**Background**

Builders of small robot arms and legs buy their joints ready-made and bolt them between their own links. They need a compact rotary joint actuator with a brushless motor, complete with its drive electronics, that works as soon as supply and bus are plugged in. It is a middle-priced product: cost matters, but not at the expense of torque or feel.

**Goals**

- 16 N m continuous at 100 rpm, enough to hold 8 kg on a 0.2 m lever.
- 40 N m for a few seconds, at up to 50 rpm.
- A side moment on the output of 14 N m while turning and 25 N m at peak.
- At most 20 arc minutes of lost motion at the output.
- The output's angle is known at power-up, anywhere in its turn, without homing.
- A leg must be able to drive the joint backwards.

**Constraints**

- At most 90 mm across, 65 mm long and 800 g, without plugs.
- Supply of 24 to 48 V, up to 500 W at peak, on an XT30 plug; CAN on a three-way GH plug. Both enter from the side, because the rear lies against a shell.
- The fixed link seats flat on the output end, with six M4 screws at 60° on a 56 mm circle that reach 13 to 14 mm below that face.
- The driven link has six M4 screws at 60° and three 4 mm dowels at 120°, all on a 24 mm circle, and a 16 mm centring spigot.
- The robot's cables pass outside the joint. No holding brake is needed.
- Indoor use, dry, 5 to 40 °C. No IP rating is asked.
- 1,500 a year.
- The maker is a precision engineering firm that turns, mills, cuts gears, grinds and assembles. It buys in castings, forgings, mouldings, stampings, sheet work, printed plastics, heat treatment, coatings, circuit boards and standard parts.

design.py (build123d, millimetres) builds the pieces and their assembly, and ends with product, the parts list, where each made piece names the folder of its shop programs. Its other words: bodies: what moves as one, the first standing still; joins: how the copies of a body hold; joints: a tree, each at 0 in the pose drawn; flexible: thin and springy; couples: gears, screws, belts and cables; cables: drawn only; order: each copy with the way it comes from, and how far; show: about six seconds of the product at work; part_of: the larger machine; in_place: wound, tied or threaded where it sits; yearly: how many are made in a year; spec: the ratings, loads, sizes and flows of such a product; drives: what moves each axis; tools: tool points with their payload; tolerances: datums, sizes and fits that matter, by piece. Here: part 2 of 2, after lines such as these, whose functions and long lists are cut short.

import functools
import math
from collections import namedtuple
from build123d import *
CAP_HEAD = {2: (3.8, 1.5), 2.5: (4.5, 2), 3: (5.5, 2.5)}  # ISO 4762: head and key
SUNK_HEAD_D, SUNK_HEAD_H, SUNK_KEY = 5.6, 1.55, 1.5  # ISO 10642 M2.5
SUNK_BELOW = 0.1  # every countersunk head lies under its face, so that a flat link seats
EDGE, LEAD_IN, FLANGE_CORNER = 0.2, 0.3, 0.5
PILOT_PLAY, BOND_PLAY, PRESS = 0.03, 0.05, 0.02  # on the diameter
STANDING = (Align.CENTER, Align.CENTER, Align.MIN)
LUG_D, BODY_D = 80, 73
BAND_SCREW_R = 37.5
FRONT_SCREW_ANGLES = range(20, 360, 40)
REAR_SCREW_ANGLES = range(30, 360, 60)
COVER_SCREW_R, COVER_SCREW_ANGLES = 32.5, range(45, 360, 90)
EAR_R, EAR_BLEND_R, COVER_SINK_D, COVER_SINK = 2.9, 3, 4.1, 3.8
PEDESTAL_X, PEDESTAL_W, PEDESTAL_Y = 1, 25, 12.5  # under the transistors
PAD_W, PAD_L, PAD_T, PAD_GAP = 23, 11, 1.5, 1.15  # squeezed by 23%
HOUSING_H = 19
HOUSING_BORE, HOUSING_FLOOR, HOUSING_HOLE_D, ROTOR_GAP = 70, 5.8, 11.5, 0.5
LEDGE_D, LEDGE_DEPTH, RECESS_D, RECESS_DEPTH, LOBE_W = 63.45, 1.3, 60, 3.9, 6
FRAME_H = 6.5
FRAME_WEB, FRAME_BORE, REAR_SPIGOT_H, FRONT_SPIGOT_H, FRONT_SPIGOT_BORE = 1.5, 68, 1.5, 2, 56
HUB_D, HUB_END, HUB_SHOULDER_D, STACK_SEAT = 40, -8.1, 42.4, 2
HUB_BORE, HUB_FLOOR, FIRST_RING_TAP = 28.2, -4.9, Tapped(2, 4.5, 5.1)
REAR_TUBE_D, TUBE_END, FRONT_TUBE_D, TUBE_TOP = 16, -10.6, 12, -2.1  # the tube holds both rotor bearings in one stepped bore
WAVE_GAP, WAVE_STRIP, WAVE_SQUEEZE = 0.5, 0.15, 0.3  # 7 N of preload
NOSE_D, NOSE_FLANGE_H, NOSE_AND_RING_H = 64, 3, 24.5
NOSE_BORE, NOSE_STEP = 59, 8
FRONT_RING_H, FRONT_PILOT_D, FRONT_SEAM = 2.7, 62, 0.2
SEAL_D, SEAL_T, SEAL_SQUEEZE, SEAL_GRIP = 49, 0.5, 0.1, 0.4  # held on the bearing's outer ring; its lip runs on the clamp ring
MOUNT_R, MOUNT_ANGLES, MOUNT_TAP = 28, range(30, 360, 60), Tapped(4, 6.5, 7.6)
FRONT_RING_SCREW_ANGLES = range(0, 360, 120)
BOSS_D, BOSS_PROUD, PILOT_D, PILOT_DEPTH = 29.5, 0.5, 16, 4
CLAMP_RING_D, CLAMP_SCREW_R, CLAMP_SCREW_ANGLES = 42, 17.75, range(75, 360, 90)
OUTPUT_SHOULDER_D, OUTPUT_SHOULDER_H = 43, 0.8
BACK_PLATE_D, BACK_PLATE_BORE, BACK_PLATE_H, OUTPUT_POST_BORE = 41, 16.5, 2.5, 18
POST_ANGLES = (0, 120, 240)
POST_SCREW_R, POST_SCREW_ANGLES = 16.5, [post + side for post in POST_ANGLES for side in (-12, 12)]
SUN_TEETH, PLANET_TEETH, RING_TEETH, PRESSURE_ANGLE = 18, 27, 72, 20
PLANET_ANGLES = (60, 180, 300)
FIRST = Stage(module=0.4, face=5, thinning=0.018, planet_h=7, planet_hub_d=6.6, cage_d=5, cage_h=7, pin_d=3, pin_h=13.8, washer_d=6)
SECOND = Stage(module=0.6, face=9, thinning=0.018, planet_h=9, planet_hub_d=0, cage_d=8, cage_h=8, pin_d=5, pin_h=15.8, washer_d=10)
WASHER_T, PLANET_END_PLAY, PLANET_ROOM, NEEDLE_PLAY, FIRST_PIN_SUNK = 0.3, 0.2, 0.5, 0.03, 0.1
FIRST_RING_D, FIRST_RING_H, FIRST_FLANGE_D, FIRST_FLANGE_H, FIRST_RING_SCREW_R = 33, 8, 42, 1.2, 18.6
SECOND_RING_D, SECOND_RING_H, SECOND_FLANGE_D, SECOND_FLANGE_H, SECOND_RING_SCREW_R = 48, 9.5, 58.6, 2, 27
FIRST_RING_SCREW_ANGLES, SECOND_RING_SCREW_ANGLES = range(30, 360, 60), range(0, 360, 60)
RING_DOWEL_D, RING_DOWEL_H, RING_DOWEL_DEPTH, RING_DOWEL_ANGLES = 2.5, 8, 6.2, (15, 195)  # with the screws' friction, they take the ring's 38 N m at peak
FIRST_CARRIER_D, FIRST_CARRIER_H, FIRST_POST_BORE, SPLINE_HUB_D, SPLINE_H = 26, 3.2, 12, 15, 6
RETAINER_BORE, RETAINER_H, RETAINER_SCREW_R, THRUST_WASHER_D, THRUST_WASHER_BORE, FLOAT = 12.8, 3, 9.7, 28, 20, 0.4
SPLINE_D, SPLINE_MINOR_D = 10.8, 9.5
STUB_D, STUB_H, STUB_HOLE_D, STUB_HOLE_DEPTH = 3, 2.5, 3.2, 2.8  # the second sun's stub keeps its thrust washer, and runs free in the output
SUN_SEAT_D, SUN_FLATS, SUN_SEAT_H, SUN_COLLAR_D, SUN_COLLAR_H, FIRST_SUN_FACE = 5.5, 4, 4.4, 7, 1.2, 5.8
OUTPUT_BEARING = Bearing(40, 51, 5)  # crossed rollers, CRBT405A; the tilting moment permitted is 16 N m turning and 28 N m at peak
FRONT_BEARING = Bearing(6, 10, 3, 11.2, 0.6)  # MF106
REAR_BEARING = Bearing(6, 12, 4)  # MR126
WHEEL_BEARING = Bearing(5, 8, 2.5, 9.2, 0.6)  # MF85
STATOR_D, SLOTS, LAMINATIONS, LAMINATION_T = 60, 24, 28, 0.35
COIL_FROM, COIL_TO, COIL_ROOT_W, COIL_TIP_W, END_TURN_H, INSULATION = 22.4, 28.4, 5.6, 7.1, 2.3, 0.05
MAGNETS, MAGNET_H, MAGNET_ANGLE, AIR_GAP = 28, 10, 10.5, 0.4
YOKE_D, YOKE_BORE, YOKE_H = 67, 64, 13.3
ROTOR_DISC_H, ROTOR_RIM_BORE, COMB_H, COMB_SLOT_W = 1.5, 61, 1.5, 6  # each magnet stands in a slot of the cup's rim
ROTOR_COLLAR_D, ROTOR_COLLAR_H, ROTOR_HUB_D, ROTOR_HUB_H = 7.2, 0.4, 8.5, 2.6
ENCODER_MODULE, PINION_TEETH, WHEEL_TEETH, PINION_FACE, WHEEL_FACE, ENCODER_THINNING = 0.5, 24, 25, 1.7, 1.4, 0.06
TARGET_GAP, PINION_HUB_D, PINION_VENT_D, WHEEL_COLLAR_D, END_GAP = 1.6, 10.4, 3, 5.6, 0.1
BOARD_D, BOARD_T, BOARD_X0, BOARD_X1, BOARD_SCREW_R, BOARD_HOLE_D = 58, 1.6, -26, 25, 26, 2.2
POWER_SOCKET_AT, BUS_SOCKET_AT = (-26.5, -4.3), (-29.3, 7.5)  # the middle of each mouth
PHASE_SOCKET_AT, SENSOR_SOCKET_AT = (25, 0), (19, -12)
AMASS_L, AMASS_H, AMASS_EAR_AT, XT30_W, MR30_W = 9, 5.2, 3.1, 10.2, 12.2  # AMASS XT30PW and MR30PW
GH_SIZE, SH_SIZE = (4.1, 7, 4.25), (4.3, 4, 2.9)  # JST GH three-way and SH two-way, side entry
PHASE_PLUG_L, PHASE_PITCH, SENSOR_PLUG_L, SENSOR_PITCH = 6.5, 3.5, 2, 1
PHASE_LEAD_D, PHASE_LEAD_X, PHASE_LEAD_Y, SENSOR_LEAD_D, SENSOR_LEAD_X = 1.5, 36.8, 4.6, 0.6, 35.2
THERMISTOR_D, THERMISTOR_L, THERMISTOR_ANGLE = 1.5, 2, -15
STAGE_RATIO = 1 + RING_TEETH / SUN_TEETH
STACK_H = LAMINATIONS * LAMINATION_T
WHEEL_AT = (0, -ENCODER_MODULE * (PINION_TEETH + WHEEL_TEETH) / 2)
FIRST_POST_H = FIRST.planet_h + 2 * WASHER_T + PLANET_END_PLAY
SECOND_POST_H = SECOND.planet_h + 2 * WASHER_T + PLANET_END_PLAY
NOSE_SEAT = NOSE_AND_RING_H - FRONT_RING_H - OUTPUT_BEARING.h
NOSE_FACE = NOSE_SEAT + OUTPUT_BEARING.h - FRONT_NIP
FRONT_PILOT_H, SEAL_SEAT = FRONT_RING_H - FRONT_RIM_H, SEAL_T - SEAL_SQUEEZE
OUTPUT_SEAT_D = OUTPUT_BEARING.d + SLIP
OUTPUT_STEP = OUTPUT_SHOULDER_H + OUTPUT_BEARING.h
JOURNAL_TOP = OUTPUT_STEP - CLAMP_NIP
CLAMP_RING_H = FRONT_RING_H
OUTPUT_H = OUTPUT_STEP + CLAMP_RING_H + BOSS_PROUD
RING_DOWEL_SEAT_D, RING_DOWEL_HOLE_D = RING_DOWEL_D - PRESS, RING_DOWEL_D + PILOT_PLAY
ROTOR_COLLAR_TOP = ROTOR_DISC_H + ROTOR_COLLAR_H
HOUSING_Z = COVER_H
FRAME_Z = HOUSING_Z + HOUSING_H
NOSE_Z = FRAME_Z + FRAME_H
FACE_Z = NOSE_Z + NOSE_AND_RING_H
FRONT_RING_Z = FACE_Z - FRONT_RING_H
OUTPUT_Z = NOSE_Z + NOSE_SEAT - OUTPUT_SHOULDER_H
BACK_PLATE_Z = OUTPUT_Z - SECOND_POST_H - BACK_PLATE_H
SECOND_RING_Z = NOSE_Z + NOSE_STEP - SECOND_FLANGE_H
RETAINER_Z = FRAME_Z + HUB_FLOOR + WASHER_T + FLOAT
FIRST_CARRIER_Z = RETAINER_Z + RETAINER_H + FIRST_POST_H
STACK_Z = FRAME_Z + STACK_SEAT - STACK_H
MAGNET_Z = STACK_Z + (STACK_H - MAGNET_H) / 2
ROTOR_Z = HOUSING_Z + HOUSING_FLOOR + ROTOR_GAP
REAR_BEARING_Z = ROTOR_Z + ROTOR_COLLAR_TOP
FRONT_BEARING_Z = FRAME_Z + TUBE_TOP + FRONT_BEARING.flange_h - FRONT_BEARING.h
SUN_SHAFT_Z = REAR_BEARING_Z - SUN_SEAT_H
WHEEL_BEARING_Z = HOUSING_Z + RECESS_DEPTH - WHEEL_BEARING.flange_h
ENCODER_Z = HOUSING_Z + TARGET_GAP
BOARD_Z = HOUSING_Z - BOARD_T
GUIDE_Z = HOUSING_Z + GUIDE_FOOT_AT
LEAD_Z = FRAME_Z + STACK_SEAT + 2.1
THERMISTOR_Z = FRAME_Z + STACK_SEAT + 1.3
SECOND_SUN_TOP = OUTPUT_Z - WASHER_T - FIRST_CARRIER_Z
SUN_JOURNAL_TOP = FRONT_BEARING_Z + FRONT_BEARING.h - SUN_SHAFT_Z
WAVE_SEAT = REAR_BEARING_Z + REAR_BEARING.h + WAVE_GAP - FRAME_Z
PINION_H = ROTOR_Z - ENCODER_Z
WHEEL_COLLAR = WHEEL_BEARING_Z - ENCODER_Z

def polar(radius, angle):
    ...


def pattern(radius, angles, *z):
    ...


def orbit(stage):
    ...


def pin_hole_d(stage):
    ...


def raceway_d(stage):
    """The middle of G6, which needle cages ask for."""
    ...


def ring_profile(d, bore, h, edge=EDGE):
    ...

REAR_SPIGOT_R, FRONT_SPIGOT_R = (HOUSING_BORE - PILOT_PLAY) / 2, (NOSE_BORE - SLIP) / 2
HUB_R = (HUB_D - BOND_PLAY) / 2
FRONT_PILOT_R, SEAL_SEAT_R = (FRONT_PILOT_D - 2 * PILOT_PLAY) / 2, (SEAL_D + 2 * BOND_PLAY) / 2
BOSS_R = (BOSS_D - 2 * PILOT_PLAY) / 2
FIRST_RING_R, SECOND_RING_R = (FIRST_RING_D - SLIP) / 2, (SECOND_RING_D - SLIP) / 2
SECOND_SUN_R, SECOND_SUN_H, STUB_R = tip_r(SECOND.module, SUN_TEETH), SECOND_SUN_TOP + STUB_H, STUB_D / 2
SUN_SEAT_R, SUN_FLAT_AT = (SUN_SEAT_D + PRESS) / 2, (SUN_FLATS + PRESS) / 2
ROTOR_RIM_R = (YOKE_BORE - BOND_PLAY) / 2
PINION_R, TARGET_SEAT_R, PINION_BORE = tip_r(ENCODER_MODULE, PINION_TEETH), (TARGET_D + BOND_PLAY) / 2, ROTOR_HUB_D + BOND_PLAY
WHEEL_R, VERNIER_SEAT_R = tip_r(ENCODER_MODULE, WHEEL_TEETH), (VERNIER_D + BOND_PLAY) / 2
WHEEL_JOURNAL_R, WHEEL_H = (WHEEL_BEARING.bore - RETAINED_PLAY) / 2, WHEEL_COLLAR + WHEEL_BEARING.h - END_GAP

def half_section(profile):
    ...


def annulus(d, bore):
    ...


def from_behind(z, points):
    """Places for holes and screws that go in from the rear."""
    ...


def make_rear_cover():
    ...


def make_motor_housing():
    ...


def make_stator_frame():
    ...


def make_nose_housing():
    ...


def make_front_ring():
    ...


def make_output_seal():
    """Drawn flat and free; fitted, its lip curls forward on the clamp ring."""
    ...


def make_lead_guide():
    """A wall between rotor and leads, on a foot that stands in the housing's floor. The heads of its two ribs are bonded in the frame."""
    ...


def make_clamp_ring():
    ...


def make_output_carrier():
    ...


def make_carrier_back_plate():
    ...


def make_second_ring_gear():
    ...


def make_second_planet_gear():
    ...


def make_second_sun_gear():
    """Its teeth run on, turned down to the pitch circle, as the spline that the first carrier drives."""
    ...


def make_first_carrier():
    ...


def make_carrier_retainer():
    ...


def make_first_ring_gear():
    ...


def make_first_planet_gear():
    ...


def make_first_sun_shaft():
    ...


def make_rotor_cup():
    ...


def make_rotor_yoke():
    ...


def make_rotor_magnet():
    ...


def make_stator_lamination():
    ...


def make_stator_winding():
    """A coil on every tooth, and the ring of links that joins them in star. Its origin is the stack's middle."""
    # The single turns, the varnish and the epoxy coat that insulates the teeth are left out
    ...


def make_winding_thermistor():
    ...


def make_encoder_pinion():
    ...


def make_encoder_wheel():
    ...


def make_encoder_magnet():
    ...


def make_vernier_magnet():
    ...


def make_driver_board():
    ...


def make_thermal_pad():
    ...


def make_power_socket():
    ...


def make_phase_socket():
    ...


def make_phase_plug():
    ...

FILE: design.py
def jst_socket(size, ways, pitch):
    length, width, height = size
    with BuildPart() as socket:
        Box(length, width, height, align=(Align.MAX, Align.CENTER, Align.MAX))
        with Locations((0, 0, -height / 2)):
            Box(length - 1, width - 1.2, height - 1, align=(Align.MAX, Align.CENTER, Align.CENTER), mode=Mode.SUBTRACT)
        with Locations(*[(-length, (k - (ways - 1) / 2) * pitch) for k in range(ways)]):
            Box(0.8, 0.25, 0.5, align=(Align.MAX, Align.CENTER, Align.MAX))
    return socket.part


def make_bus_socket():
    return jst_socket(GH_SIZE, 3, 1.25)


def make_thermistor_socket():
    return jst_socket(SH_SIZE, 2, SENSOR_PITCH)


def make_thermistor_plug():
    length, width, height = SH_SIZE
    with BuildPart() as plug:
        with Locations((0, 0, -height / 2)):
            Box(SENSOR_PLUG_L, width, height - 0.4, align=(Align.MIN, Align.CENTER, Align.CENTER))
            Box(length - 1.2, width - 1.2 + PRESS, height - 1, align=(Align.MAX, Align.CENTER, Align.CENTER))
    return plug.part


# Standard parts
def make_inner_ring(bearing):
    with BuildPart() as ring:
        revolve(half_section(ring_profile(bearing.bore + 0.32 * (bearing.d - bearing.bore), bearing.bore, bearing.h, 0.1)), Axis.Z)
    return ring.part


def make_outer_ring(bearing):
    # The rolling elements, cage and shields are one band with the outer ring
    inside, land = (bearing.bore + 0.32 * (bearing.d - bearing.bore)) / 2 + 0.05, (bearing.d - 0.3 * (bearing.d - bearing.bore)) / 2
    with BuildPart() as ring:
        revolve(half_section(([(bearing.d / 2, 0, 0.1), (bearing.d / 2, bearing.h, 0.1)],
                              [(land, 0), (land, 0.25), (inside, 0.25), (inside, bearing.h - 0.25), (land, bearing.h - 0.25), (land, bearing.h)])), Axis.Z)
        if bearing.flange_d:
            extrude(Plane.XY.offset(bearing.h) * annulus(bearing.flange_d, 2 * land), -bearing.flange_h)
    return ring.part


def make_needle_cage(stage):
    with BuildPart() as cage:
        revolve(half_section(ring_profile(stage.cage_d - NEEDLE_PLAY, stage.pin_d, stage.cage_h, 0.1)), Axis.Z)
    return cage.part


def make_pin(d, length):
    with BuildPart() as pin:
        Cylinder(d / 2, length, align=STANDING)
        chamfer(pin.edges().filter_by(GeomType.CIRCLE), LEAD_IN)
    return pin.part


def make_shim_washer(d, bore):
    with BuildPart() as washer:
        extrude(annulus(d, bore), WASHER_T)
    return washer.part


def make_wave_washer():
    """Three waves at their free height, which is more than the gap that they sit in."""
    rise = (WAVE_GAP + WAVE_SQUEEZE - WAVE_STRIP) / 2
    edges = [Edge.make_spline([Vector(*polar(d / 2, angle), rise * math.cos(math.radians(3 * angle))) for angle in range(0, 360, 15)], periodic=True)
             for d in (REAR_BEARING.d - 2.2, REAR_BEARING.d - 0.2)]
    with BuildPart() as washer:
        add(Solid.extrude(Face.make_surface_from_curves(*edges).moved(Location((0, 0, -WAVE_STRIP / 2))), (0, 0, WAVE_STRIP)))
    return washer.part


def make_cap_screw(d, length):
    head, key = CAP_HEAD[d]
    with BuildPart() as screw:
        revolve(half_section(([(d / 2, -length, 0.12 * d), (d / 2, 0), (head / 2, 0), (head / 2, d, 0.09 * d)], [(0, -length), (0, d)])), Axis.Z)
        with BuildSketch(Plane.XY.offset(d)):
            RegularPolygon(key / 2, 6, major_radius=False)
        extrude(amount=-0.55 * d, mode=Mode.SUBTRACT)
    return screw.part


def make_countersunk_screw(d, length):
    with BuildPart() as screw:
        revolve(half_section(([(d / 2, -length, 0.1 * d), (d / 2, -SUNK_HEAD_H), (SUNK_HEAD_D / 2, 0)], [(0, -length), (0, 0)])), Axis.Z)
        with BuildSketch():
            RegularPolygon(SUNK_KEY / 2, 6, major_radius=False)
        extrude(amount=-1.1, mode=Mode.SUBTRACT)
    return screw.part


def at(z, x=0, y=0, turn=0):
    return Location((x, y, z), (0, 0, turn))


def round_about(radius, angles, z):
    return [at(z, *polar(radius, angle), angle) for angle in angles]


if __name__ == "__main__":
    first_planet_z = RETAINER_Z + RETAINER_H + WASHER_T + PLANET_END_PLAY / 2
    second_planet_z = BACK_PLATE_Z + BACK_PLATE_H + WASHER_T + PLANET_END_PLAY / 2
    first_places = lambda z: round_about(orbit(FIRST), PLANET_ANGLES, z)
    second_places = lambda z: round_about(orbit(SECOND), PLANET_ANGLES, z)
    lamination, magnet = make_stator_lamination(), make_rotor_magnet()
    first_planet, first_cage, first_pin = make_first_planet_gear(), make_needle_cage(FIRST), make_pin(FIRST.pin_d, FIRST.pin_h)
    second_planet, second_cage, second_pin = make_second_planet_gear(), make_needle_cage(SECOND), make_pin(SECOND.pin_d, SECOND.pin_h)
    first_washer, second_washer = make_shim_washer(FIRST.washer_d, FIRST.pin_d + 0.05), make_shim_washer(SECOND.washer_d, SECOND.pin_d + 0.05)
    m2x5, m2x8, m25x6, m3x8, m3x25 = (make_cap_screw(*size) for size in ((2, 5), (2, 8), (2.5, 6), (3, 8), (3, 25)))
    sunk, long_sunk, dowel = make_countersunk_screw(2.5, 6), make_countersunk_screw(2.5, 8), make_pin(RING_DOWEL_D, RING_DOWEL_H)
    wheel_bearing_place = from_behind(WHEEL_BEARING_Z + WHEEL_BEARING.h, [WHEEL_AT])[0]
    thermistor_place = Rot(0, 0, THERMISTOR_ANGLE) * Location((COIL_TO, 0, THERMISTOR_Z), (0, 90, 0))

    assembly = Compound(children=[
        at(FRAME_Z) * make_stator_frame(),  # Stator frame-1
        at(HOUSING_Z) * make_motor_housing(),  # Motor housing-1
        at(NOSE_Z) * make_nose_housing(),  # Nose housing-1
        at(0) * make_rear_cover(),  # Rear cover-1
        at(FRONT_RING_Z) * make_front_ring(),  # Front ring-1
        at(FRONT_RING_Z - SEAL_SQUEEZE) * make_output_seal(),  # Output seal-1
        at(GUIDE_Z) * make_lead_guide(),  # Lead guide-1
        *[place * m3x8 for place in round_about(BAND_SCREW_R, FRONT_SCREW_ANGLES, NOSE_Z + NOSE_FLANGE_H)],  # Nose screw
        *[place * m3x25 for place in from_behind(HOUSING_Z, pattern(BAND_SCREW_R, REAR_SCREW_ANGLES))],  # Housing screw
        *[place * m2x8 for place in from_behind(COVER_SINK, pattern(COVER_SCREW_R, COVER_SCREW_ANGLES))],  # Cover screw
        *[place * long_sunk for place in round_about(MOUNT_R, FRONT_RING_SCREW_ANGLES, FACE_Z - SUNK_BELOW)],  # Front ring screw
        at(NOSE_Z + NOSE_SEAT) * make_outer_ring(OUTPUT_BEARING),  # Output bearing outer ring-1
        at(NOSE_Z + NOSE_SEAT) * make_inner_ring(OUTPUT_BEARING),  # Output bearing inner ring-1
        at(OUTPUT_Z) * make_output_carrier(),  # Output carrier-1
        at(OUTPUT_Z + OUTPUT_STEP) * make_clamp_ring(),  # Clamp ring-1
        *[place * sunk for place in round_about(CLAMP_SCREW_R, CLAMP_SCREW_ANGLES, FACE_Z - SUNK_BELOW)],  # Clamp ring screw
        at(BACK_PLATE_Z) * make_carrier_back_plate(),  # Carrier back plate-1
        *[place * sunk for place in from_behind(BACK_PLATE_Z + SUNK_BELOW, pattern(POST_SCREW_R, POST_SCREW_ANGLES))],  # Back plate screw
        at(SECOND_RING_Z) * make_second_ring_gear(),  # Second ring gear-1
        *[place * m25x6 for place in from_behind(SECOND_RING_Z, pattern(SECOND_RING_SCREW_R, SECOND_RING_SCREW_ANGLES))],  # Second ring screw
        *[place * dowel for place in round_about(SECOND_RING_SCREW_R, RING_DOWEL_ANGLES, NOSE_Z + NOSE_STEP + RING_DOWEL_DEPTH - RING_DOWEL_H)],  # Second ring dowel
        *[place * second_planet for place in second_places(second_planet_z)],  # Second planet gear
        *[place * second_cage for place in second_places(second_planet_z + (SECOND.planet_h - SECOND.cage_h) / 2)],  # Second needle cage
        *[place * second_pin for place in second_places(BACK_PLATE_Z)],  # Second planet pin
        *[place * second_washer for z in (OUTPUT_Z - WASHER_T, BACK_PLATE_Z + BACK_PLATE_H) for place in second_places(z)],  # Second planet washer
        at(FIRST_CARRIER_Z) * make_second_sun_gear(),  # Second sun gear-1
        at(OUTPUT_Z - WASHER_T) * first_washer,  # Sun thrust washer-1
        at(FIRST_CARRIER_Z) * make_first_carrier(),  # First carrier-1
        at(RETAINER_Z) * make_carrier_retainer(),  # Carrier retainer-1
        *[place * sunk for place in from_behind(RETAINER_Z + SUNK_BELOW, pattern(RETAINER_SCREW_R, POST_ANGLES))],  # Retainer screw
        at(FRAME_Z + HUB_FLOOR) * make_shim_washer(THRUST_WASHER_D, THRUST_WASHER_BORE),  # Carrier thrust washer-1
        at(NOSE_Z + FIRST_FLANGE_H - FIRST_RING_H) * make_first_ring_gear(),  # First ring gear-1
        *[place * m2x5 for place in round_about(FIRST_RING_SCREW_R, FIRST_RING_SCREW_ANGLES, NOSE_Z + FIRST_FLANGE_H)],  # First ring screw
        *[place * first_planet for place in first_places(first_planet_z)],  # First planet gear
        *[place * first_cage for place in first_places(first_planet_z)],  # First needle cage
        *[place * first_pin for place in first_places(RETAINER_Z + FIRST_PIN_SUNK)],  # First planet pin
        *[place * first_washer for z in (FIRST_CARRIER_Z - WASHER_T, RETAINER_Z + RETAINER_H) for place in first_places(z)],  # First planet washer
        at(SUN_SHAFT_Z) * make_first_sun_shaft(),  # First sun shaft-1
        at(ROTOR_Z) * make_rotor_cup(),  # Rotor cup-1
        at(ROTOR_Z + ROTOR_DISC_H) * make_rotor_yoke(),  # Rotor yoke-1
        *[at(MAGNET_Z, turn=k * 360 / MAGNETS - MAGNET_ANGLE / 2) * magnet for k in range(MAGNETS)],  # Rotor magnet
        *[at(STACK_Z + STACK_H - (k + 1) * LAMINATION_T) * lamination for k in range(LAMINATIONS)],  # Stator lamination
        at(STACK_Z + STACK_H / 2) * make_stator_winding(),  # Stator winding-1
        thermistor_place * make_winding_thermistor(),  # Winding thermistor-1
        at(FRONT_BEARING_Z) * make_outer_ring(FRONT_BEARING),  # Front rotor bearing outer ring-1
        at(FRONT_BEARING_Z) * make_inner_ring(FRONT_BEARING),  # Front rotor bearing inner ring-1
        at(FRAME_Z + WAVE_SEAT - WAVE_GAP / 2) * make_wave_washer(),  # Wave washer-1
        at(REAR_BEARING_Z) * make_outer_ring(REAR_BEARING),  # Rear rotor bearing outer ring-1
        at(REAR_BEARING_Z) * make_inner_ring(REAR_BEARING),  # Rear rotor bearing inner ring-1
        at(ENCODER_Z) * make_encoder_pinion(),  # Encoder pinion-1
        at(ENCODER_Z, *WHEEL_AT, -90) * make_encoder_wheel(),  # Encoder wheel-1
        at(ENCODER_Z) * make_encoder_magnet(),  # Encoder magnet-1
        at(ENCODER_Z, *WHEEL_AT) * make_vernier_magnet(),  # Vernier magnet-1
        wheel_bearing_place * make_outer_ring(WHEEL_BEARING),  # Encoder bearing outer ring-1
        wheel_bearing_place * make_inner_ring(WHEEL_BEARING),  # Encoder bearing inner ring-1
        at(BOARD_Z) * make_driver_board(),  # Driver board-1
        *[place * m2x5 for place in from_behind(BOARD_Z, pattern(BOARD_SCREW_R, COVER_SCREW_ANGLES))],  # Board screw
        at(BOARD_Z - PAD_T, PEDESTAL_X, PEDESTAL_Y + 1 + PAD_L / 2) * make_thermal_pad(),  # Thermal pad-1
        at(BOARD_Z, *POWER_SOCKET_AT, 180) * make_power_socket(),  # Power socket-1
        at(BOARD_Z, *BUS_SOCKET_AT, 180) * make_bus_socket(),  # Bus socket-1
        at(BOARD_Z, *PHASE_SOCKET_AT) * make_phase_socket(),  # Phase socket-1
        at(BOARD_Z, *PHASE_SOCKET_AT) * make_phase_plug(),  # Phase plug-1
        at(BOARD_Z, *SENSOR_SOCKET_AT) * make_thermistor_socket(),  # Thermistor socket-1
        at(BOARD_Z, *SENSOR_SOCKET_AT) * make_thermistor_plug(),  # Thermistor plug-1
    ])

UP, DOWN, OUT, IN = [0, 0, 1], [0, 0, -1], [1, 0, 0], [-1, 0, 0]
ALUMINIUM, BLACK, SILVER = "aluminium 6061-T6", "#2f3032 anodised aluminium", "aluminium"
GEAR_STEEL, ALLOY_STEEL = "case-hardening steel 16MnCr5", "alloy steel 42CrMo4"


def copies(name, last, first=1):
    return [f"{name}-{k}" for k in range(first, last + 1)]


def rings(name):
    return [f"{name} outer ring-1", f"{name} inner ring-1"]


def made(name, material, finish):
    return {name: {"folder": name.lower().replace(" ", "_"), "material": material, "finish": finish}}


def bought_bearing(name, sold_as, grams):
    return {f"{name} {ring} ring": {"bought": sold_as, "material": "bearing steel 100Cr6", "finish": "steel", "grams": round(grams * share, 2)}
            for ring, share in (("outer", 0.65), ("inner", 0.35))}


def put(names, way, travel):
    return {"put": names if isinstance(names, list) else [names], "from": way, "travel": travel}


def on_face(r, z, angle=90):
    return [round(value, 3) for value in (*polar(r, angle), z)]


def fit(r, z, size, position=0.05, angle=90, ra=0.8):
    """A bore or journal about the piece's axis."""
    return {"at": on_face(r, z, angle), "size": size, "position": position, "ra": ra}


def level(r, z, place, angle=90):
    """A face square to the axis, held from the first datum."""
    return {"at": on_face(r, z, angle), "place": place}


def flats(x, z):
    return [{"at": [side * x, 0, z], "place": 0.01} for side in (-1, 1)]


def pin_holes(stage, z):
    return [{"at": [x, y, z], "d": pin_hole_d(stage), "size": "H6", "position": 0.02} for x, y in pattern(orbit(stage), PLANET_ANGLES)]


def dowel_holes(d, z, size):
    return [{"at": [x, y, z], "d": d, "size": size, "position": 0.025} for x, y in pattern(SECOND_RING_SCREW_R, RING_DOWEL_ANGLES)]


def toleranced(seat, register, *features):
    """The datums are the face that the piece seats on and the fit that centres it."""
    return {"general": "ISO 2768-mK", "datums": [seat, register["at"]], "features": [register, *features]}


def planet_tolerances(stage):
    r = raceway_d(stage) / 2
    return toleranced(on_face(r + 0.5, 0), fit(r, stage.planet_h / 2, "JS6", 0.01, ra=0.2), level(r + 0.5, stage.planet_h, 0.02))


def planet_steps(name):
    return [put(copies(f"{name} planet pin", 3), DOWN, 20), put(copies(f"{name} planet washer", 3), DOWN, 20),
            put(copies(f"{name} needle cage", 3), DOWN, 20), put(copies(f"{name} planet gear", 3), DOWN, 20),
            put(copies(f"{name} planet washer", 6, 4), DOWN, 20)]


def planet_joints(name, stage, carrier, z):
    return [{"name": f"{name} planet {k}", "type": "hinge", "on": carrier, "moves": f"{name} planet {k}", "at": [*polar(orbit(stage), angle), z], "axis": UP}
            for k, angle in enumerate(PLANET_ANGLES, 1)]


def phase_lead(side, colour):
    """From its coil over the rotor's rim, down the channel, and inward through the cover's bulge to the plug."""
    bend, top_y, plug_y, plug_z = 3.1 * PHASE_LEAD_D, side * PHASE_LEAD_Y, side * PHASE_PITCH, BOARD_Z - AMASS_H / 2
    way = [([COIL_TO - 0.2 * abs(side), top_y, LEAD_Z], OUT), ([PHASE_LEAD_X - bend, top_y, LEAD_Z], OUT), ([PHASE_LEAD_X, top_y, LEAD_Z - bend], DOWN),
           ([PHASE_LEAD_X, plug_y, plug_z + bend], DOWN), ([PHASE_LEAD_X - bend, plug_y, plug_z], IN), ([PHASE_SOCKET_AT[0] + PHASE_PLUG_L, plug_y, plug_z], IN)]
    return {"d": PHASE_LEAD_D, "finish": f"{colour} rubber", "through": [["stator", point, heading] for point, heading in way]}


def thermistor_lead(side):
    bend, plug_z = 2.6, BOARD_Z - SH_SIZE[2] / 2
    x, y = polar(COIL_TO + THERMISTOR_L, THERMISTOR_ANGLE)
    y, z = y + 0.9 + side * 0.35, THERMISTOR_Z
    way = [([x, y - 0.9, z], OUT), ([SENSOR_LEAD_X - bend, y, z], OUT), ([SENSOR_LEAD_X, y, z - bend], DOWN), ([SENSOR_LEAD_X, y, plug_z + bend], DOWN),
           ([SENSOR_LEAD_X - bend, y, plug_z], IN), ([SENSOR_SOCKET_AT[0] + SENSOR_PLUG_L, SENSOR_SOCKET_AT[1] + side * SENSOR_PITCH / 2, plug_z], IN)]
    return {"d": SENSOR_LEAD_D, "finish": "white rubber", "through": [["stator", point, heading] for point, heading in way]}


product = {
    "name": "Planetary BLDC robot joint actuator, 80 mm, 16 N m",
    "yearly": 1500,
    "part_of": "robot arm or leg",
    "pieces": {
        **made("Stator frame", ALUMINIUM, BLACK), **made("Motor housing", ALUMINIUM, BLACK),
        **made("Nose housing", ALUMINIUM, BLACK), **made("Rear cover", ALUMINIUM, BLACK),
        **made("Front ring", ALUMINIUM, SILVER), **made("Clamp ring", ALUMINIUM, SILVER),
        **made("Output carrier", "aluminium 7075-T6", SILVER), **made("Carrier back plate", ALLOY_STEEL, "blackened steel"),
        **made("First carrier", ALLOY_STEEL, "blackened steel"), **made("Carrier retainer", ALLOY_STEEL, "blackened steel"),
        # The ring gears are cut from tube that comes tempered to 300 HB, and are not heated again; their hollow flanks see 560 MPa at rated torque.
        **made("First ring gear", ALLOY_STEEL, "steel"), **made("Second ring gear", ALLOY_STEEL, "steel"),
        # Suns and planets are honed on their flanks after hardening
        **made("First planet gear", GEAR_STEEL, "steel"), **made("Second planet gear", GEAR_STEEL, "steel"),
        **made("First sun shaft", GEAR_STEEL, "steel"), **made("Second sun gear", GEAR_STEEL, "steel"),
        **made("Rotor cup", "aluminium 7075-T6", SILVER), **made("Rotor yoke", "mild steel S235", "zinc steel"),
        **made("Stator lamination", "electrical steel M270-35A", "steel"),
        # The encoder wheel is a fine-weave grade, which runs dry on brass and keeps its sizes in the warm housing.
        **made("Encoder pinion", "brass C360", "brass"), **made("Encoder wheel", "phenolic laminate", "brown plastic"),
        **made("Output seal", "rubber NBR", "black rubber"), **made("Lead guide", "PA12", "black plastic"),
        **made("Driver board", "FR4", "green plastic"), **made("Thermal pad", "silicone", "#7fa3c4 rubber"),  # the pad is a soft, ceramic-filled grade

        "Stator winding": {"bought": "enamelled copper wire, class H, wound as the 24 coils of a three-phase BLDC motor stator", "material": "copper", "finish": "copper", "grams": 45},
        "Rotor magnet": {"bought": "NdFeB N45SH arc magnet 10 x 5.7 x 1.6", "finish": "nickel", "grams": 0.67},
        "Encoder magnet": {"bought": "NdFeB encoder magnet 4 x 1.5, magnetised across", "finish": "nickel", "grams": 0.14},
        "Vernier magnet": {"bought": "NdFeB encoder magnet 3 x 1, magnetised across", "finish": "nickel", "grams": 0.05},
        "Winding thermistor": {"bought": "NTC bead thermistor 10k", "finish": "black plastic", "grams": 0.01},
        **bought_bearing("Output bearing", "crossed roller bearing CRBT405A 40 x 51 x 5", 26),
        **bought_bearing("Front rotor bearing", "flanged ball bearing MF106ZZ 6 x 10 x 3", 0.75),
        **bought_bearing("Rear rotor bearing", "ball bearing MR126ZZ 6 x 12 x 4", 1.7),
        **bought_bearing("Encoder bearing", "flanged ball bearing MF85ZZ 5 x 8 x 2.5", 0.42),
        "First needle cage": {"bought": "needle roller bearing cage K 3 x 5 x 7", "material": "bearing steel 100Cr6", "finish": "steel", "grams": 0.3},
        "Second needle cage": {"bought": "needle roller bearing cage K 5 x 8 x 8", "material": "bearing steel 100Cr6", "finish": "steel", "grams": 0.7},
        # The needles run on the planet pins: grade G2, sorted within 0.002, and pressed with 0.012 to 0.02 of interference.
        "First planet pin": {"bought": "hardened and ground pin, roller DIN 5402-3 NRB 3 x 13.8", "material": "bearing steel 100Cr6", "finish": "steel"},
        "Second planet pin": {"bought": "hardened and ground pin, roller DIN 5402-3 NRB 5 x 15.8", "material": "bearing steel 100Cr6", "finish": "steel"},
        "Second ring dowel": {"bought": "hardened dowel pin ISO 8734 2.5 m6 x 8", "material": "bearing steel 100Cr6", "finish": "steel"},
        "First planet washer": {"bought": "hardened shim washer DIN 988 3 x 6 x 0.3", "material": "spring steel", "finish": "steel"},
        "Second planet washer": {"bought": "hardened shim washer DIN 988 5 x 10 x 0.3", "material": "spring steel", "finish": "steel"},
        "Sun thrust washer": {"bought": "hardened shim washer DIN 988 3 x 6 x 0.3", "material": "spring steel", "finish": "steel"},
        "Carrier thrust washer": {"bought": "hardened shim washer DIN 988 20 x 28 x 0.3", "material": "spring steel", "finish": "steel"},
        "Wave washer": {"bought": "bearing preload wave washer 9.8 x 11.8 x 0.15", "material": "spring steel", "finish": "steel", "flexible": True},
        "Power socket": {"bought": "AMASS XT30PW-M power connector, 15 A, 30 A peak", "finish": "yellow plastic", "grams": 1.3},
        "Bus socket": {"bought": "JST GH SM03B connector for CAN", "finish": "#e8e2d0 plastic", "grams": 0.2},
        "Phase socket": {"bought": "AMASS MR30PW-M motor socket, 15 A, 30 A peak", "finish": "yellow plastic", "grams": 1.6},
        "Phase plug": {"bought": "AMASS MR30-F motor plug, 15 A, 30 A peak", "finish": "yellow plastic", "grams": 1.5},
        "Thermistor socket": {"bought": "JST SH SM02B socket", "finish": "#e8e2d0 plastic", "grams": 0.06},
        "Thermistor plug": {"bought": "JST SHR-02V plug", "finish": "white plastic", "grams": 0.04},
        # Every screw goes in with medium-strength thread lock.
        "Nose screw": {"bought": "ISO4762 M3x8", "finish": "stainless steel"},
        "Housing screw": {"bought": "ISO4762 M3x25", "finish": "stainless steel"},
        "Cover screw": {"bought": "ISO4762 M2x8", "finish": "blackened steel"},
        "Board screw": {"bought": "ISO4762 M2x5"},
        "First ring screw": {"bought": "ISO4762 M2x5"},
        "Second ring screw": {"bought": "ISO4762 M2.5x6"},
        "Front ring screw": {"bought": "ISO10642 M2.5x8", "finish": "stainless steel"},
        "Clamp ring screw": {"bought": "ISO10642 M2.5x6", "finish": "stainless steel"},
        "Back plate screw": {"bought": "ISO10642 M2.5x6"},
        "Retainer screw": {"bought": "ISO10642 M2.5x6"},
    },
    # The needle cages roll between pin and planet, and the washers float; both are listed with their carrier
    "bodies": {
        "stator": ["Stator frame-1"],
        "output": ["Output carrier-1", "Output bearing inner ring-1", "Clamp ring-1", *copies("Clamp ring screw", 4), "Carrier back plate-1",
                   *copies("Back plate screw", 6), *copies("Second planet pin", 3), *copies("Second planet washer", 6),
                   *copies("Second needle cage", 3)],
        **{f"second planet {k}": [f"Second planet gear-{k}"] for k in (1, 2, 3)},
        "first carrier": ["First carrier-1", "Second sun gear-1", "Sun thrust washer-1", "Carrier retainer-1", *copies("Retainer screw", 3),
                          *copies("First planet pin", 3), *copies("First planet washer", 6), *copies("First needle cage", 3)],
        **{f"first planet {k}": [f"First planet gear-{k}"] for k in (1, 2, 3)},
        "rotor": ["Rotor cup-1", "Rotor yoke-1", *copies("Rotor magnet", MAGNETS), "First sun shaft-1", "Front rotor bearing inner ring-1",
                  "Rear rotor bearing inner ring-1", "Encoder pinion-1", "Encoder magnet-1"],
        "encoder wheel": ["Encoder wheel-1", "Vernier magnet-1", "Encoder bearing inner ring-1"],
    },
    "joins": [
        *[[name, "Stator frame-1", "glue"] for name in copies("Stator lamination", LAMINATIONS)],
        *[[name, below, "glue"] for name, below in zip(copies("Stator lamination", LAMINATIONS), copies("Stator lamination", LAMINATIONS, 2))],
        ["Stator winding-1", "Stator lamination-1", "tie"],  # it is wound round the whole stack, and varnished
        ["Winding thermistor-1", "Stator winding-1", "glue"],
        *[[name, "Rotor yoke-1", "glue"] for name in copies("Rotor magnet", MAGNETS)],
        ["Rotor yoke-1", "Rotor cup-1", "glue"], ["First sun shaft-1", "Rotor cup-1", "press"],
        *[[f"{name} rotor bearing inner ring-1", "First sun shaft-1", "press"] for name in ("Front", "Rear")],  # light fits, between collar and cup
        ["Encoder pinion-1", "Rotor cup-1", "glue"], ["Encoder magnet-1", "Encoder pinion-1", "glue"], ["Encoder bearing outer ring-1", "Motor housing-1", "glue"],
        ["Vernier magnet-1", "Encoder wheel-1", "glue"], ["Encoder bearing inner ring-1", "Encoder wheel-1", "glue"],  # both with epoxy
        ["Second sun gear-1", "First carrier-1", "press"],  # the spline centres on its tips, and drives by its flanks
        ["Output seal-1", "Front ring-1", "glue"], ["Lead guide-1", "Stator frame-1", "glue"],
        *[[name, "Nose housing-1", "press"] for name in copies("Second ring dowel", 2)],
        *[[pin, plate, "press"] for pin in copies("First planet pin", 3) for plate in ("First carrier-1", "Carrier retainer-1")],
        *[[pin, plate, "press"] for pin in copies("Second planet pin", 3) for plate in ("Output carrier-1", "Carrier back plate-1")],
        ["Thermal pad-1", "Driver board-1", "glue"],  # the pad has a self-adhesive face
        *[[f"{name} socket-1", "Driver board-1", "solder"] for name in ("Power", "Bus", "Phase", "Thermistor")],
        *[[f"{name} plug-1", f"{name} socket-1", "press"] for name in ("Phase", "Thermistor")],  # both hold by friction
    ],
    "joints": [
        {"name": "output", "type": "hinge", "on": "stator", "moves": "output", "at": [0, 0, NOSE_Z + NOSE_SEAT + OUTPUT_BEARING.h / 2], "axis": UP},
        *planet_joints("second", SECOND, "output", OUTPUT_Z - SECOND_POST_H / 2),
        {"name": "first carrier", "type": "hinge", "on": "output", "moves": "first carrier", "at": [0, 0, OUTPUT_Z + STUB_H / 2], "axis": UP},
        *planet_joints("first", FIRST, "first carrier", FIRST_CARRIER_Z - FIRST_POST_H / 2),
        {"name": "rotor", "type": "hinge", "on": "stator", "moves": "rotor", "at": [0, 0, FRONT_BEARING_Z + FRONT_BEARING.h / 2], "axis": UP},
        {"name": "encoder wheel", "type": "hinge", "on": "stator", "moves": "encoder wheel", "at": [*WHEEL_AT, WHEEL_BEARING_Z + WHEEL_BEARING.h / 2], "axis": UP},
    ],
    # Each angle is taken against the body that the joint stands on.
    "couples": [
        *[{"follows": f"second planet {k}", "drive": "output", "ratio": -RING_TEETH / PLANET_TEETH, "between": [f"Second planet gear-{k}", "Second ring gear-1"]} for k in (1, 2, 3)],
        {"follows": "first carrier", "drive": "second planet 1", "ratio": -PLANET_TEETH / SUN_TEETH, "between": ["Second sun gear-1", "Second planet gear-1"]},
        *[{"follows": f"first planet {k}", "drive": "first carrier", "ratio": -RING_TEETH / PLANET_TEETH * STAGE_RATIO / (STAGE_RATIO - 1),
           "between": [f"First planet gear-{k}", "First ring gear-1"]} for k in (1, 2, 3)],
        {"follows": "rotor", "drive": "first planet 1", "ratio": -STAGE_RATIO * PLANET_TEETH / RING_TEETH, "between": ["First sun shaft-1", "First planet gear-1"]},
        {"follows": "encoder wheel", "drive": "rotor", "ratio": -PINION_TEETH / WHEEL_TEETH, "between": ["Encoder wheel-1", "Encoder pinion-1"]},
    ],
    "drives": [{"joint": "output", "by": ["Stator winding-1", "Rotor yoke-1"], "rated": 16, "peak": 48, "speed": 600, "brake": False}],
    "tools": [{"on": "Output carrier-1", "at": [0, 0, FACE_Z + BOSS_PROUD], "payload_kg": 8}],  # held on a lever of 0.2 m
    # Rails: VBUS, 24 to 48 V, 8 A rated and 21 A peak, from the robot through the power socket (XT30); the robot fuses it, and its stop button cuts it.
    #        +5V, 0.2 A, from the step-down converter on the board; +3V3, 0.15 A, from the regulator behind it.
    # Motor: six MOSFETs and a gate driver on the board, 9 A rated and 29 A peak, through the phase plug (MR30) and three leads of 0.75 mm2.
    # Winding thermistor: an analogue input of the controller, through the thermistor plug and two leads.
    # Rotor and output encoders: chips on the board that face the two magnets, on SPI. Commands: CAN, through the bus socket.
    # Braking energy goes back to the robot's battery or brake resistor; above 56 V the controller stops regenerating and shorts the winding.
    # There is no brake and no fan. The leads are PTFE wire, and run behind the lead guide.
    "cables": [phase_lead(-1, "red"), phase_lead(0, "yellow"), phase_lead(1, "black"), thermistor_lead(-1), thermistor_lead(1)],
    # Greasing the gears, balancing the rotor, loading firmware and calibrating the encoders have no steps here
    "order": [
        put("Stator frame-1", UP, 20),
        {"group": "wound stator", "steps": [
            *[put(name, DOWN, 15) for name in copies("Stator lamination", LAMINATIONS)], {"put": ["Stator winding-1"], "in_place": "wound"},
            put("Winding thermistor-1", [*polar(1, THERMISTOR_ANGLE), 0], 10)]},
        put("@wound stator", DOWN, 20),
        {"group": "sun shaft", "steps": [put("First sun shaft-1", UP, 20), put(rings("Front rotor bearing"), DOWN, 20)]},
        put("@sun shaft", UP, 30), put("Wave washer-1", DOWN, 15), put(rings("Rear rotor bearing"), DOWN, 15),
        {"group": "rotor", "steps": [put("Rotor cup-1", UP, 20), put("Rotor yoke-1", UP, 10), put(copies("Rotor magnet", MAGNETS), UP, 15)]},
        put("@rotor", DOWN, 25),  # pressed on in a guide, against an anvil on the sun's end
        put("Lead guide-1", DOWN, 25),
        put("Carrier thrust washer-1", UP, 15), put("First ring gear-1", UP, 15), put(copies("First ring screw", 6), UP, 10),
        {"group": "output", "steps": [
            put("Output carrier-1", UP, 20), *planet_steps("Second"), put("Carrier back plate-1", DOWN, 10), put(copies("Back plate screw", 6), DOWN, 10),
            put(rings("Output bearing"), UP, 12), put("Clamp ring-1", UP, 10), put(copies("Clamp ring screw", 4), UP, 10)]},
        {"group": "first carrier", "steps": [
            put("First carrier-1", UP, 20), put("Second sun gear-1", UP, 10), put("Sun thrust washer-1", UP, 10), *planet_steps("First"),
            put("Carrier retainer-1", DOWN, 10), put(copies("Retainer screw", 3), DOWN, 10)]},
        {"group": "front ring", "steps": [put("Front ring-1", UP, 10), put("Output seal-1", DOWN, 10)]},
        {"group": "gearhead", "steps": [
            put("Nose housing-1", UP, 20), put(copies("Second ring dowel", 2), DOWN, 20), put("Second ring gear-1", DOWN, 20),
            put(copies("Second ring screw", 6), DOWN, 15),
            put("@output", UP, 25), put("@front ring", UP, 10), put(copies("Front ring screw", 3), UP, 10), put("@first carrier", DOWN, 25)]},
        put("@gearhead", UP, 20), put(copies("Nose screw", 9), UP, 25),
        {"group": "housing", "steps": [put("Motor housing-1", UP, 20), put(rings("Encoder bearing"), DOWN, 10)]},
        put("@housing", DOWN, 25), put(copies("Housing screw", 6), DOWN, 30),
        put("Encoder pinion-1", DOWN, 10), put("Encoder magnet-1", DOWN, 10),
        {"group": "vernier wheel", "steps": [put("Encoder wheel-1", UP, 10), put("Vernier magnet-1", DOWN, 10)]}, put("@vernier wheel", DOWN, 10),
        {"group": "driver", "steps": [
            put("Driver board-1", UP, 10), put(["Power socket-1", "Bus socket-1", "Phase socket-1", "Thermistor socket-1"], DOWN, 10)]},
        put("@driver", DOWN, 15), put(copies("Board screw", 4), DOWN, 10),
        *[{"put": [f"{name} plug-1"], "path": [[7, 0, 0], [0, 0, -10]]} for name in ("Phase", "Thermistor")],
        put("Thermal pad-1", DOWN, 10), put("Rear cover-1", DOWN, 15), put(copies("Cover screw", 4), DOWN, 15),
    ],
    "tolerances": {
        "Motor housing": toleranced(
            on_face(LUG_D / 2 - 1, HOUSING_H, 0), fit(HOUSING_BORE / 2, HOUSING_H - 1, "H7"), level(HOUSING_BORE / 4, HOUSING_FLOOR, 0.05),
            level(HOUSING_BORE / 4, RECESS_DEPTH, 0.05), {"at": [*WHEEL_AT, HOUSING_FLOOR - 1], "size": "H7", "position": 0.05}),
        "Stator frame": toleranced(
            on_face(FRAME_BORE / 2, FRAME_H), fit(FRONT_SPIGOT_R, FRAME_H + 1, "js6", 0.025), fit(FIRST_RING_D / 2, FRAME_H - 2, "JS6", 0.02),
            fit(FRONT_BEARING.d / 2, TUBE_TOP - 2, "H6", 0.02), fit(REAR_BEARING.d / 2, TUBE_END + 2, "H6", 0.02), fit(HUB_R, HUB_END + 3, "h7"),
            fit(REAR_SPIGOT_R, -0.6, "h7"), level(LUG_D / 2 - 1, 0, 0.05, 140), level(THRUST_WASHER_BORE / 2 + 2, HUB_FLOOR, 0.05),
            level(FRONT_BEARING.flange_d / 2, TUBE_TOP, 0.03), level(REAR_BEARING.d / 2 - 0.5, WAVE_SEAT, 0.03)),
        "Nose housing": toleranced(
            on_face(NOSE_D / 2, 0), fit(NOSE_BORE / 2, 1, "H6", 0.02), fit(SECOND_RING_D / 2, NOSE_STEP + 4, "JS6", 0.02),
            fit(OUTPUT_SEAT_D / 2, NOSE_SEAT + 2, "JS6", 0.02, 0), fit(FRONT_PILOT_D / 2, NOSE_FACE + 0.5, "H8"),
            level(OUTPUT_SEAT_D / 2 - 1, NOSE_SEAT, 0.02, 15), level(MOUNT_R, NOSE_FACE, 0.02, 15), level(SECOND_RING_SCREW_R, NOSE_STEP, 0.05),
            *dowel_holes(RING_DOWEL_SEAT_D, NOSE_STEP + 2, "H7")),
        "Front ring": toleranced(
            on_face(MOUNT_R, 0, 15), fit(FRONT_PILOT_R, FRONT_PILOT_H / 2, "h8"), level(SEAL_SEAT_R - 1, SEAL_SEAT, 0.03), level(MOUNT_R, FRONT_RING_H, 0.05, 15)),
        "Clamp ring": toleranced(
            on_face(CLAMP_SCREW_R, 0, 30), fit(BOSS_D / 2, 1, "H8"), fit(CLAMP_RING_D / 2, 1, "h8", ra=0.4), level(CLAMP_SCREW_R, CLAMP_RING_H, 0.05, 30)),
        "Output carrier": toleranced(
            on_face(OUTPUT_SHOULDER_D / 2 - 1, OUTPUT_SHOULDER_H), fit(OUTPUT_BEARING.bore / 2, OUTPUT_STEP - 2, "h6", 0.025), fit(BOSS_R, OUTPUT_H - 2, "h8"),
            fit(PILOT_D / 2, OUTPUT_H - 2, "H7", 0.03), *pin_holes(SECOND, 2), level(CLAMP_SCREW_R, JOURNAL_TOP, 0.03, 30),
            level(orbit(SECOND) + SECOND.pin_d, 0, 0.03, PLANET_ANGLES[0]), level(POST_SCREW_R, -SECOND_POST_H, 0.03, 0)),
        "Carrier back plate": {"general": "ISO 2768-mK", "features": pin_holes(SECOND, 1)},
        "Second ring gear": toleranced(
            on_face(SECOND_RING_SCREW_R, SECOND_FLANGE_H), fit(SECOND_RING_R, SECOND_RING_H - 3, "js6", 0.02), *dowel_holes(RING_DOWEL_HOLE_D, 1, "H10")),
        "First ring gear": toleranced(on_face(FIRST_RING_SCREW_R, FIRST_RING_H - FIRST_FLANGE_H, 0), fit(FIRST_RING_R, 3, "js6", 0.02)),
        "First planet gear": planet_tolerances(FIRST), "Second planet gear": planet_tolerances(SECOND),
        "First carrier": {"general": "ISO 2768-mK", "datums": [on_face(RETAINER_SCREW_R + 2, -FIRST_POST_H, 0)], "features": [
            *pin_holes(FIRST, 1), {"at": [0, 0, SPLINE_H / 2], "d": SPLINE_D, "size": "H7", "position": 0.03},
            level(orbit(FIRST) + FIRST.pin_d, 0, 0.03, PLANET_ANGLES[0]), level(SPLINE_HUB_D / 2 - 1, SPLINE_H, 0.05)]},
        "Carrier retainer": {"general": "ISO 2768-mK", "datums": [on_face(RETAINER_SCREW_R, RETAINER_H)], "features": [
            *pin_holes(FIRST, 1), level(RETAINER_SCREW_R, 0, 0.05)]},
        "Second sun gear": {"general": "ISO 2768-mK", "datums": [on_face(STUB_R + 1, SECOND_SUN_TOP)], "features": [
            {"at": [0, 0, SPLINE_H / 2], "d": SPLINE_D + PRESS, "size": "h6", "position": 0.02}, level(SECOND_SUN_R - 0.3, SPLINE_H, 0.05, 0)]},
        "First sun shaft": toleranced(
            on_face(SUN_COLLAR_D / 2 - 0.2, SUN_JOURNAL_TOP, 0), fit(REAR_BEARING.bore / 2, SUN_SEAT_H + 2, "js5", 0.01), fit(SUN_SEAT_R, 2, "js5", 0.01),
            level(SUN_FLAT_AT + 0.5, SUN_SEAT_H, 0.03, 0), *flats(SUN_FLAT_AT, 2)),
        "Rotor cup": toleranced(
            on_face(ROTOR_COLLAR_D / 2 - 0.3, ROTOR_COLLAR_TOP), fit(SUN_SEAT_D / 2, 0, "H6"), fit(ROTOR_RIM_R, ROTOR_DISC_H + 1, "h7"),
            fit(ROTOR_HUB_D / 2, -1, "h7"), level(ROTOR_HUB_D, 0, 0.05), *flats(SUN_FLATS / 2, 0)),
        "Rotor yoke": toleranced(on_face((YOKE_D + YOKE_BORE) / 4, 0), fit(YOKE_BORE / 2, YOKE_H / 2, "H8")),
        "Encoder pinion": toleranced(on_face(PINION_HUB_D / 2 - 0.3, PINION_H), fit(PINION_BORE / 2, PINION_H - 1, "H7"), fit(TARGET_SEAT_R, 1, "H8")),
        "Encoder wheel": toleranced(on_face(WHEEL_COLLAR_D / 2 - 0.1, WHEEL_COLLAR), fit(WHEEL_JOURNAL_R, WHEEL_H - 1, "h8"), fit(VERNIER_SEAT_R, 0.6, "H8")),
    },
    "show": [{"move": {"output": 180}, "seconds": 2}, {"move": {"output": -90}, "seconds": 2}, {"move": {"output": 0}, "seconds": 2}],
    "spec": {"size": [LUG_D, LUG_D, FACE_Z + BOSS_PROUD], "grams": 650, "volts": 48, "watts": 500,
             "mates": [["Nose housing-1", "PCD 56"], ["Output carrier-1", "PCD 24"]],
             "loads": [{"joint": "output", "newton_metres": 16}]},
}
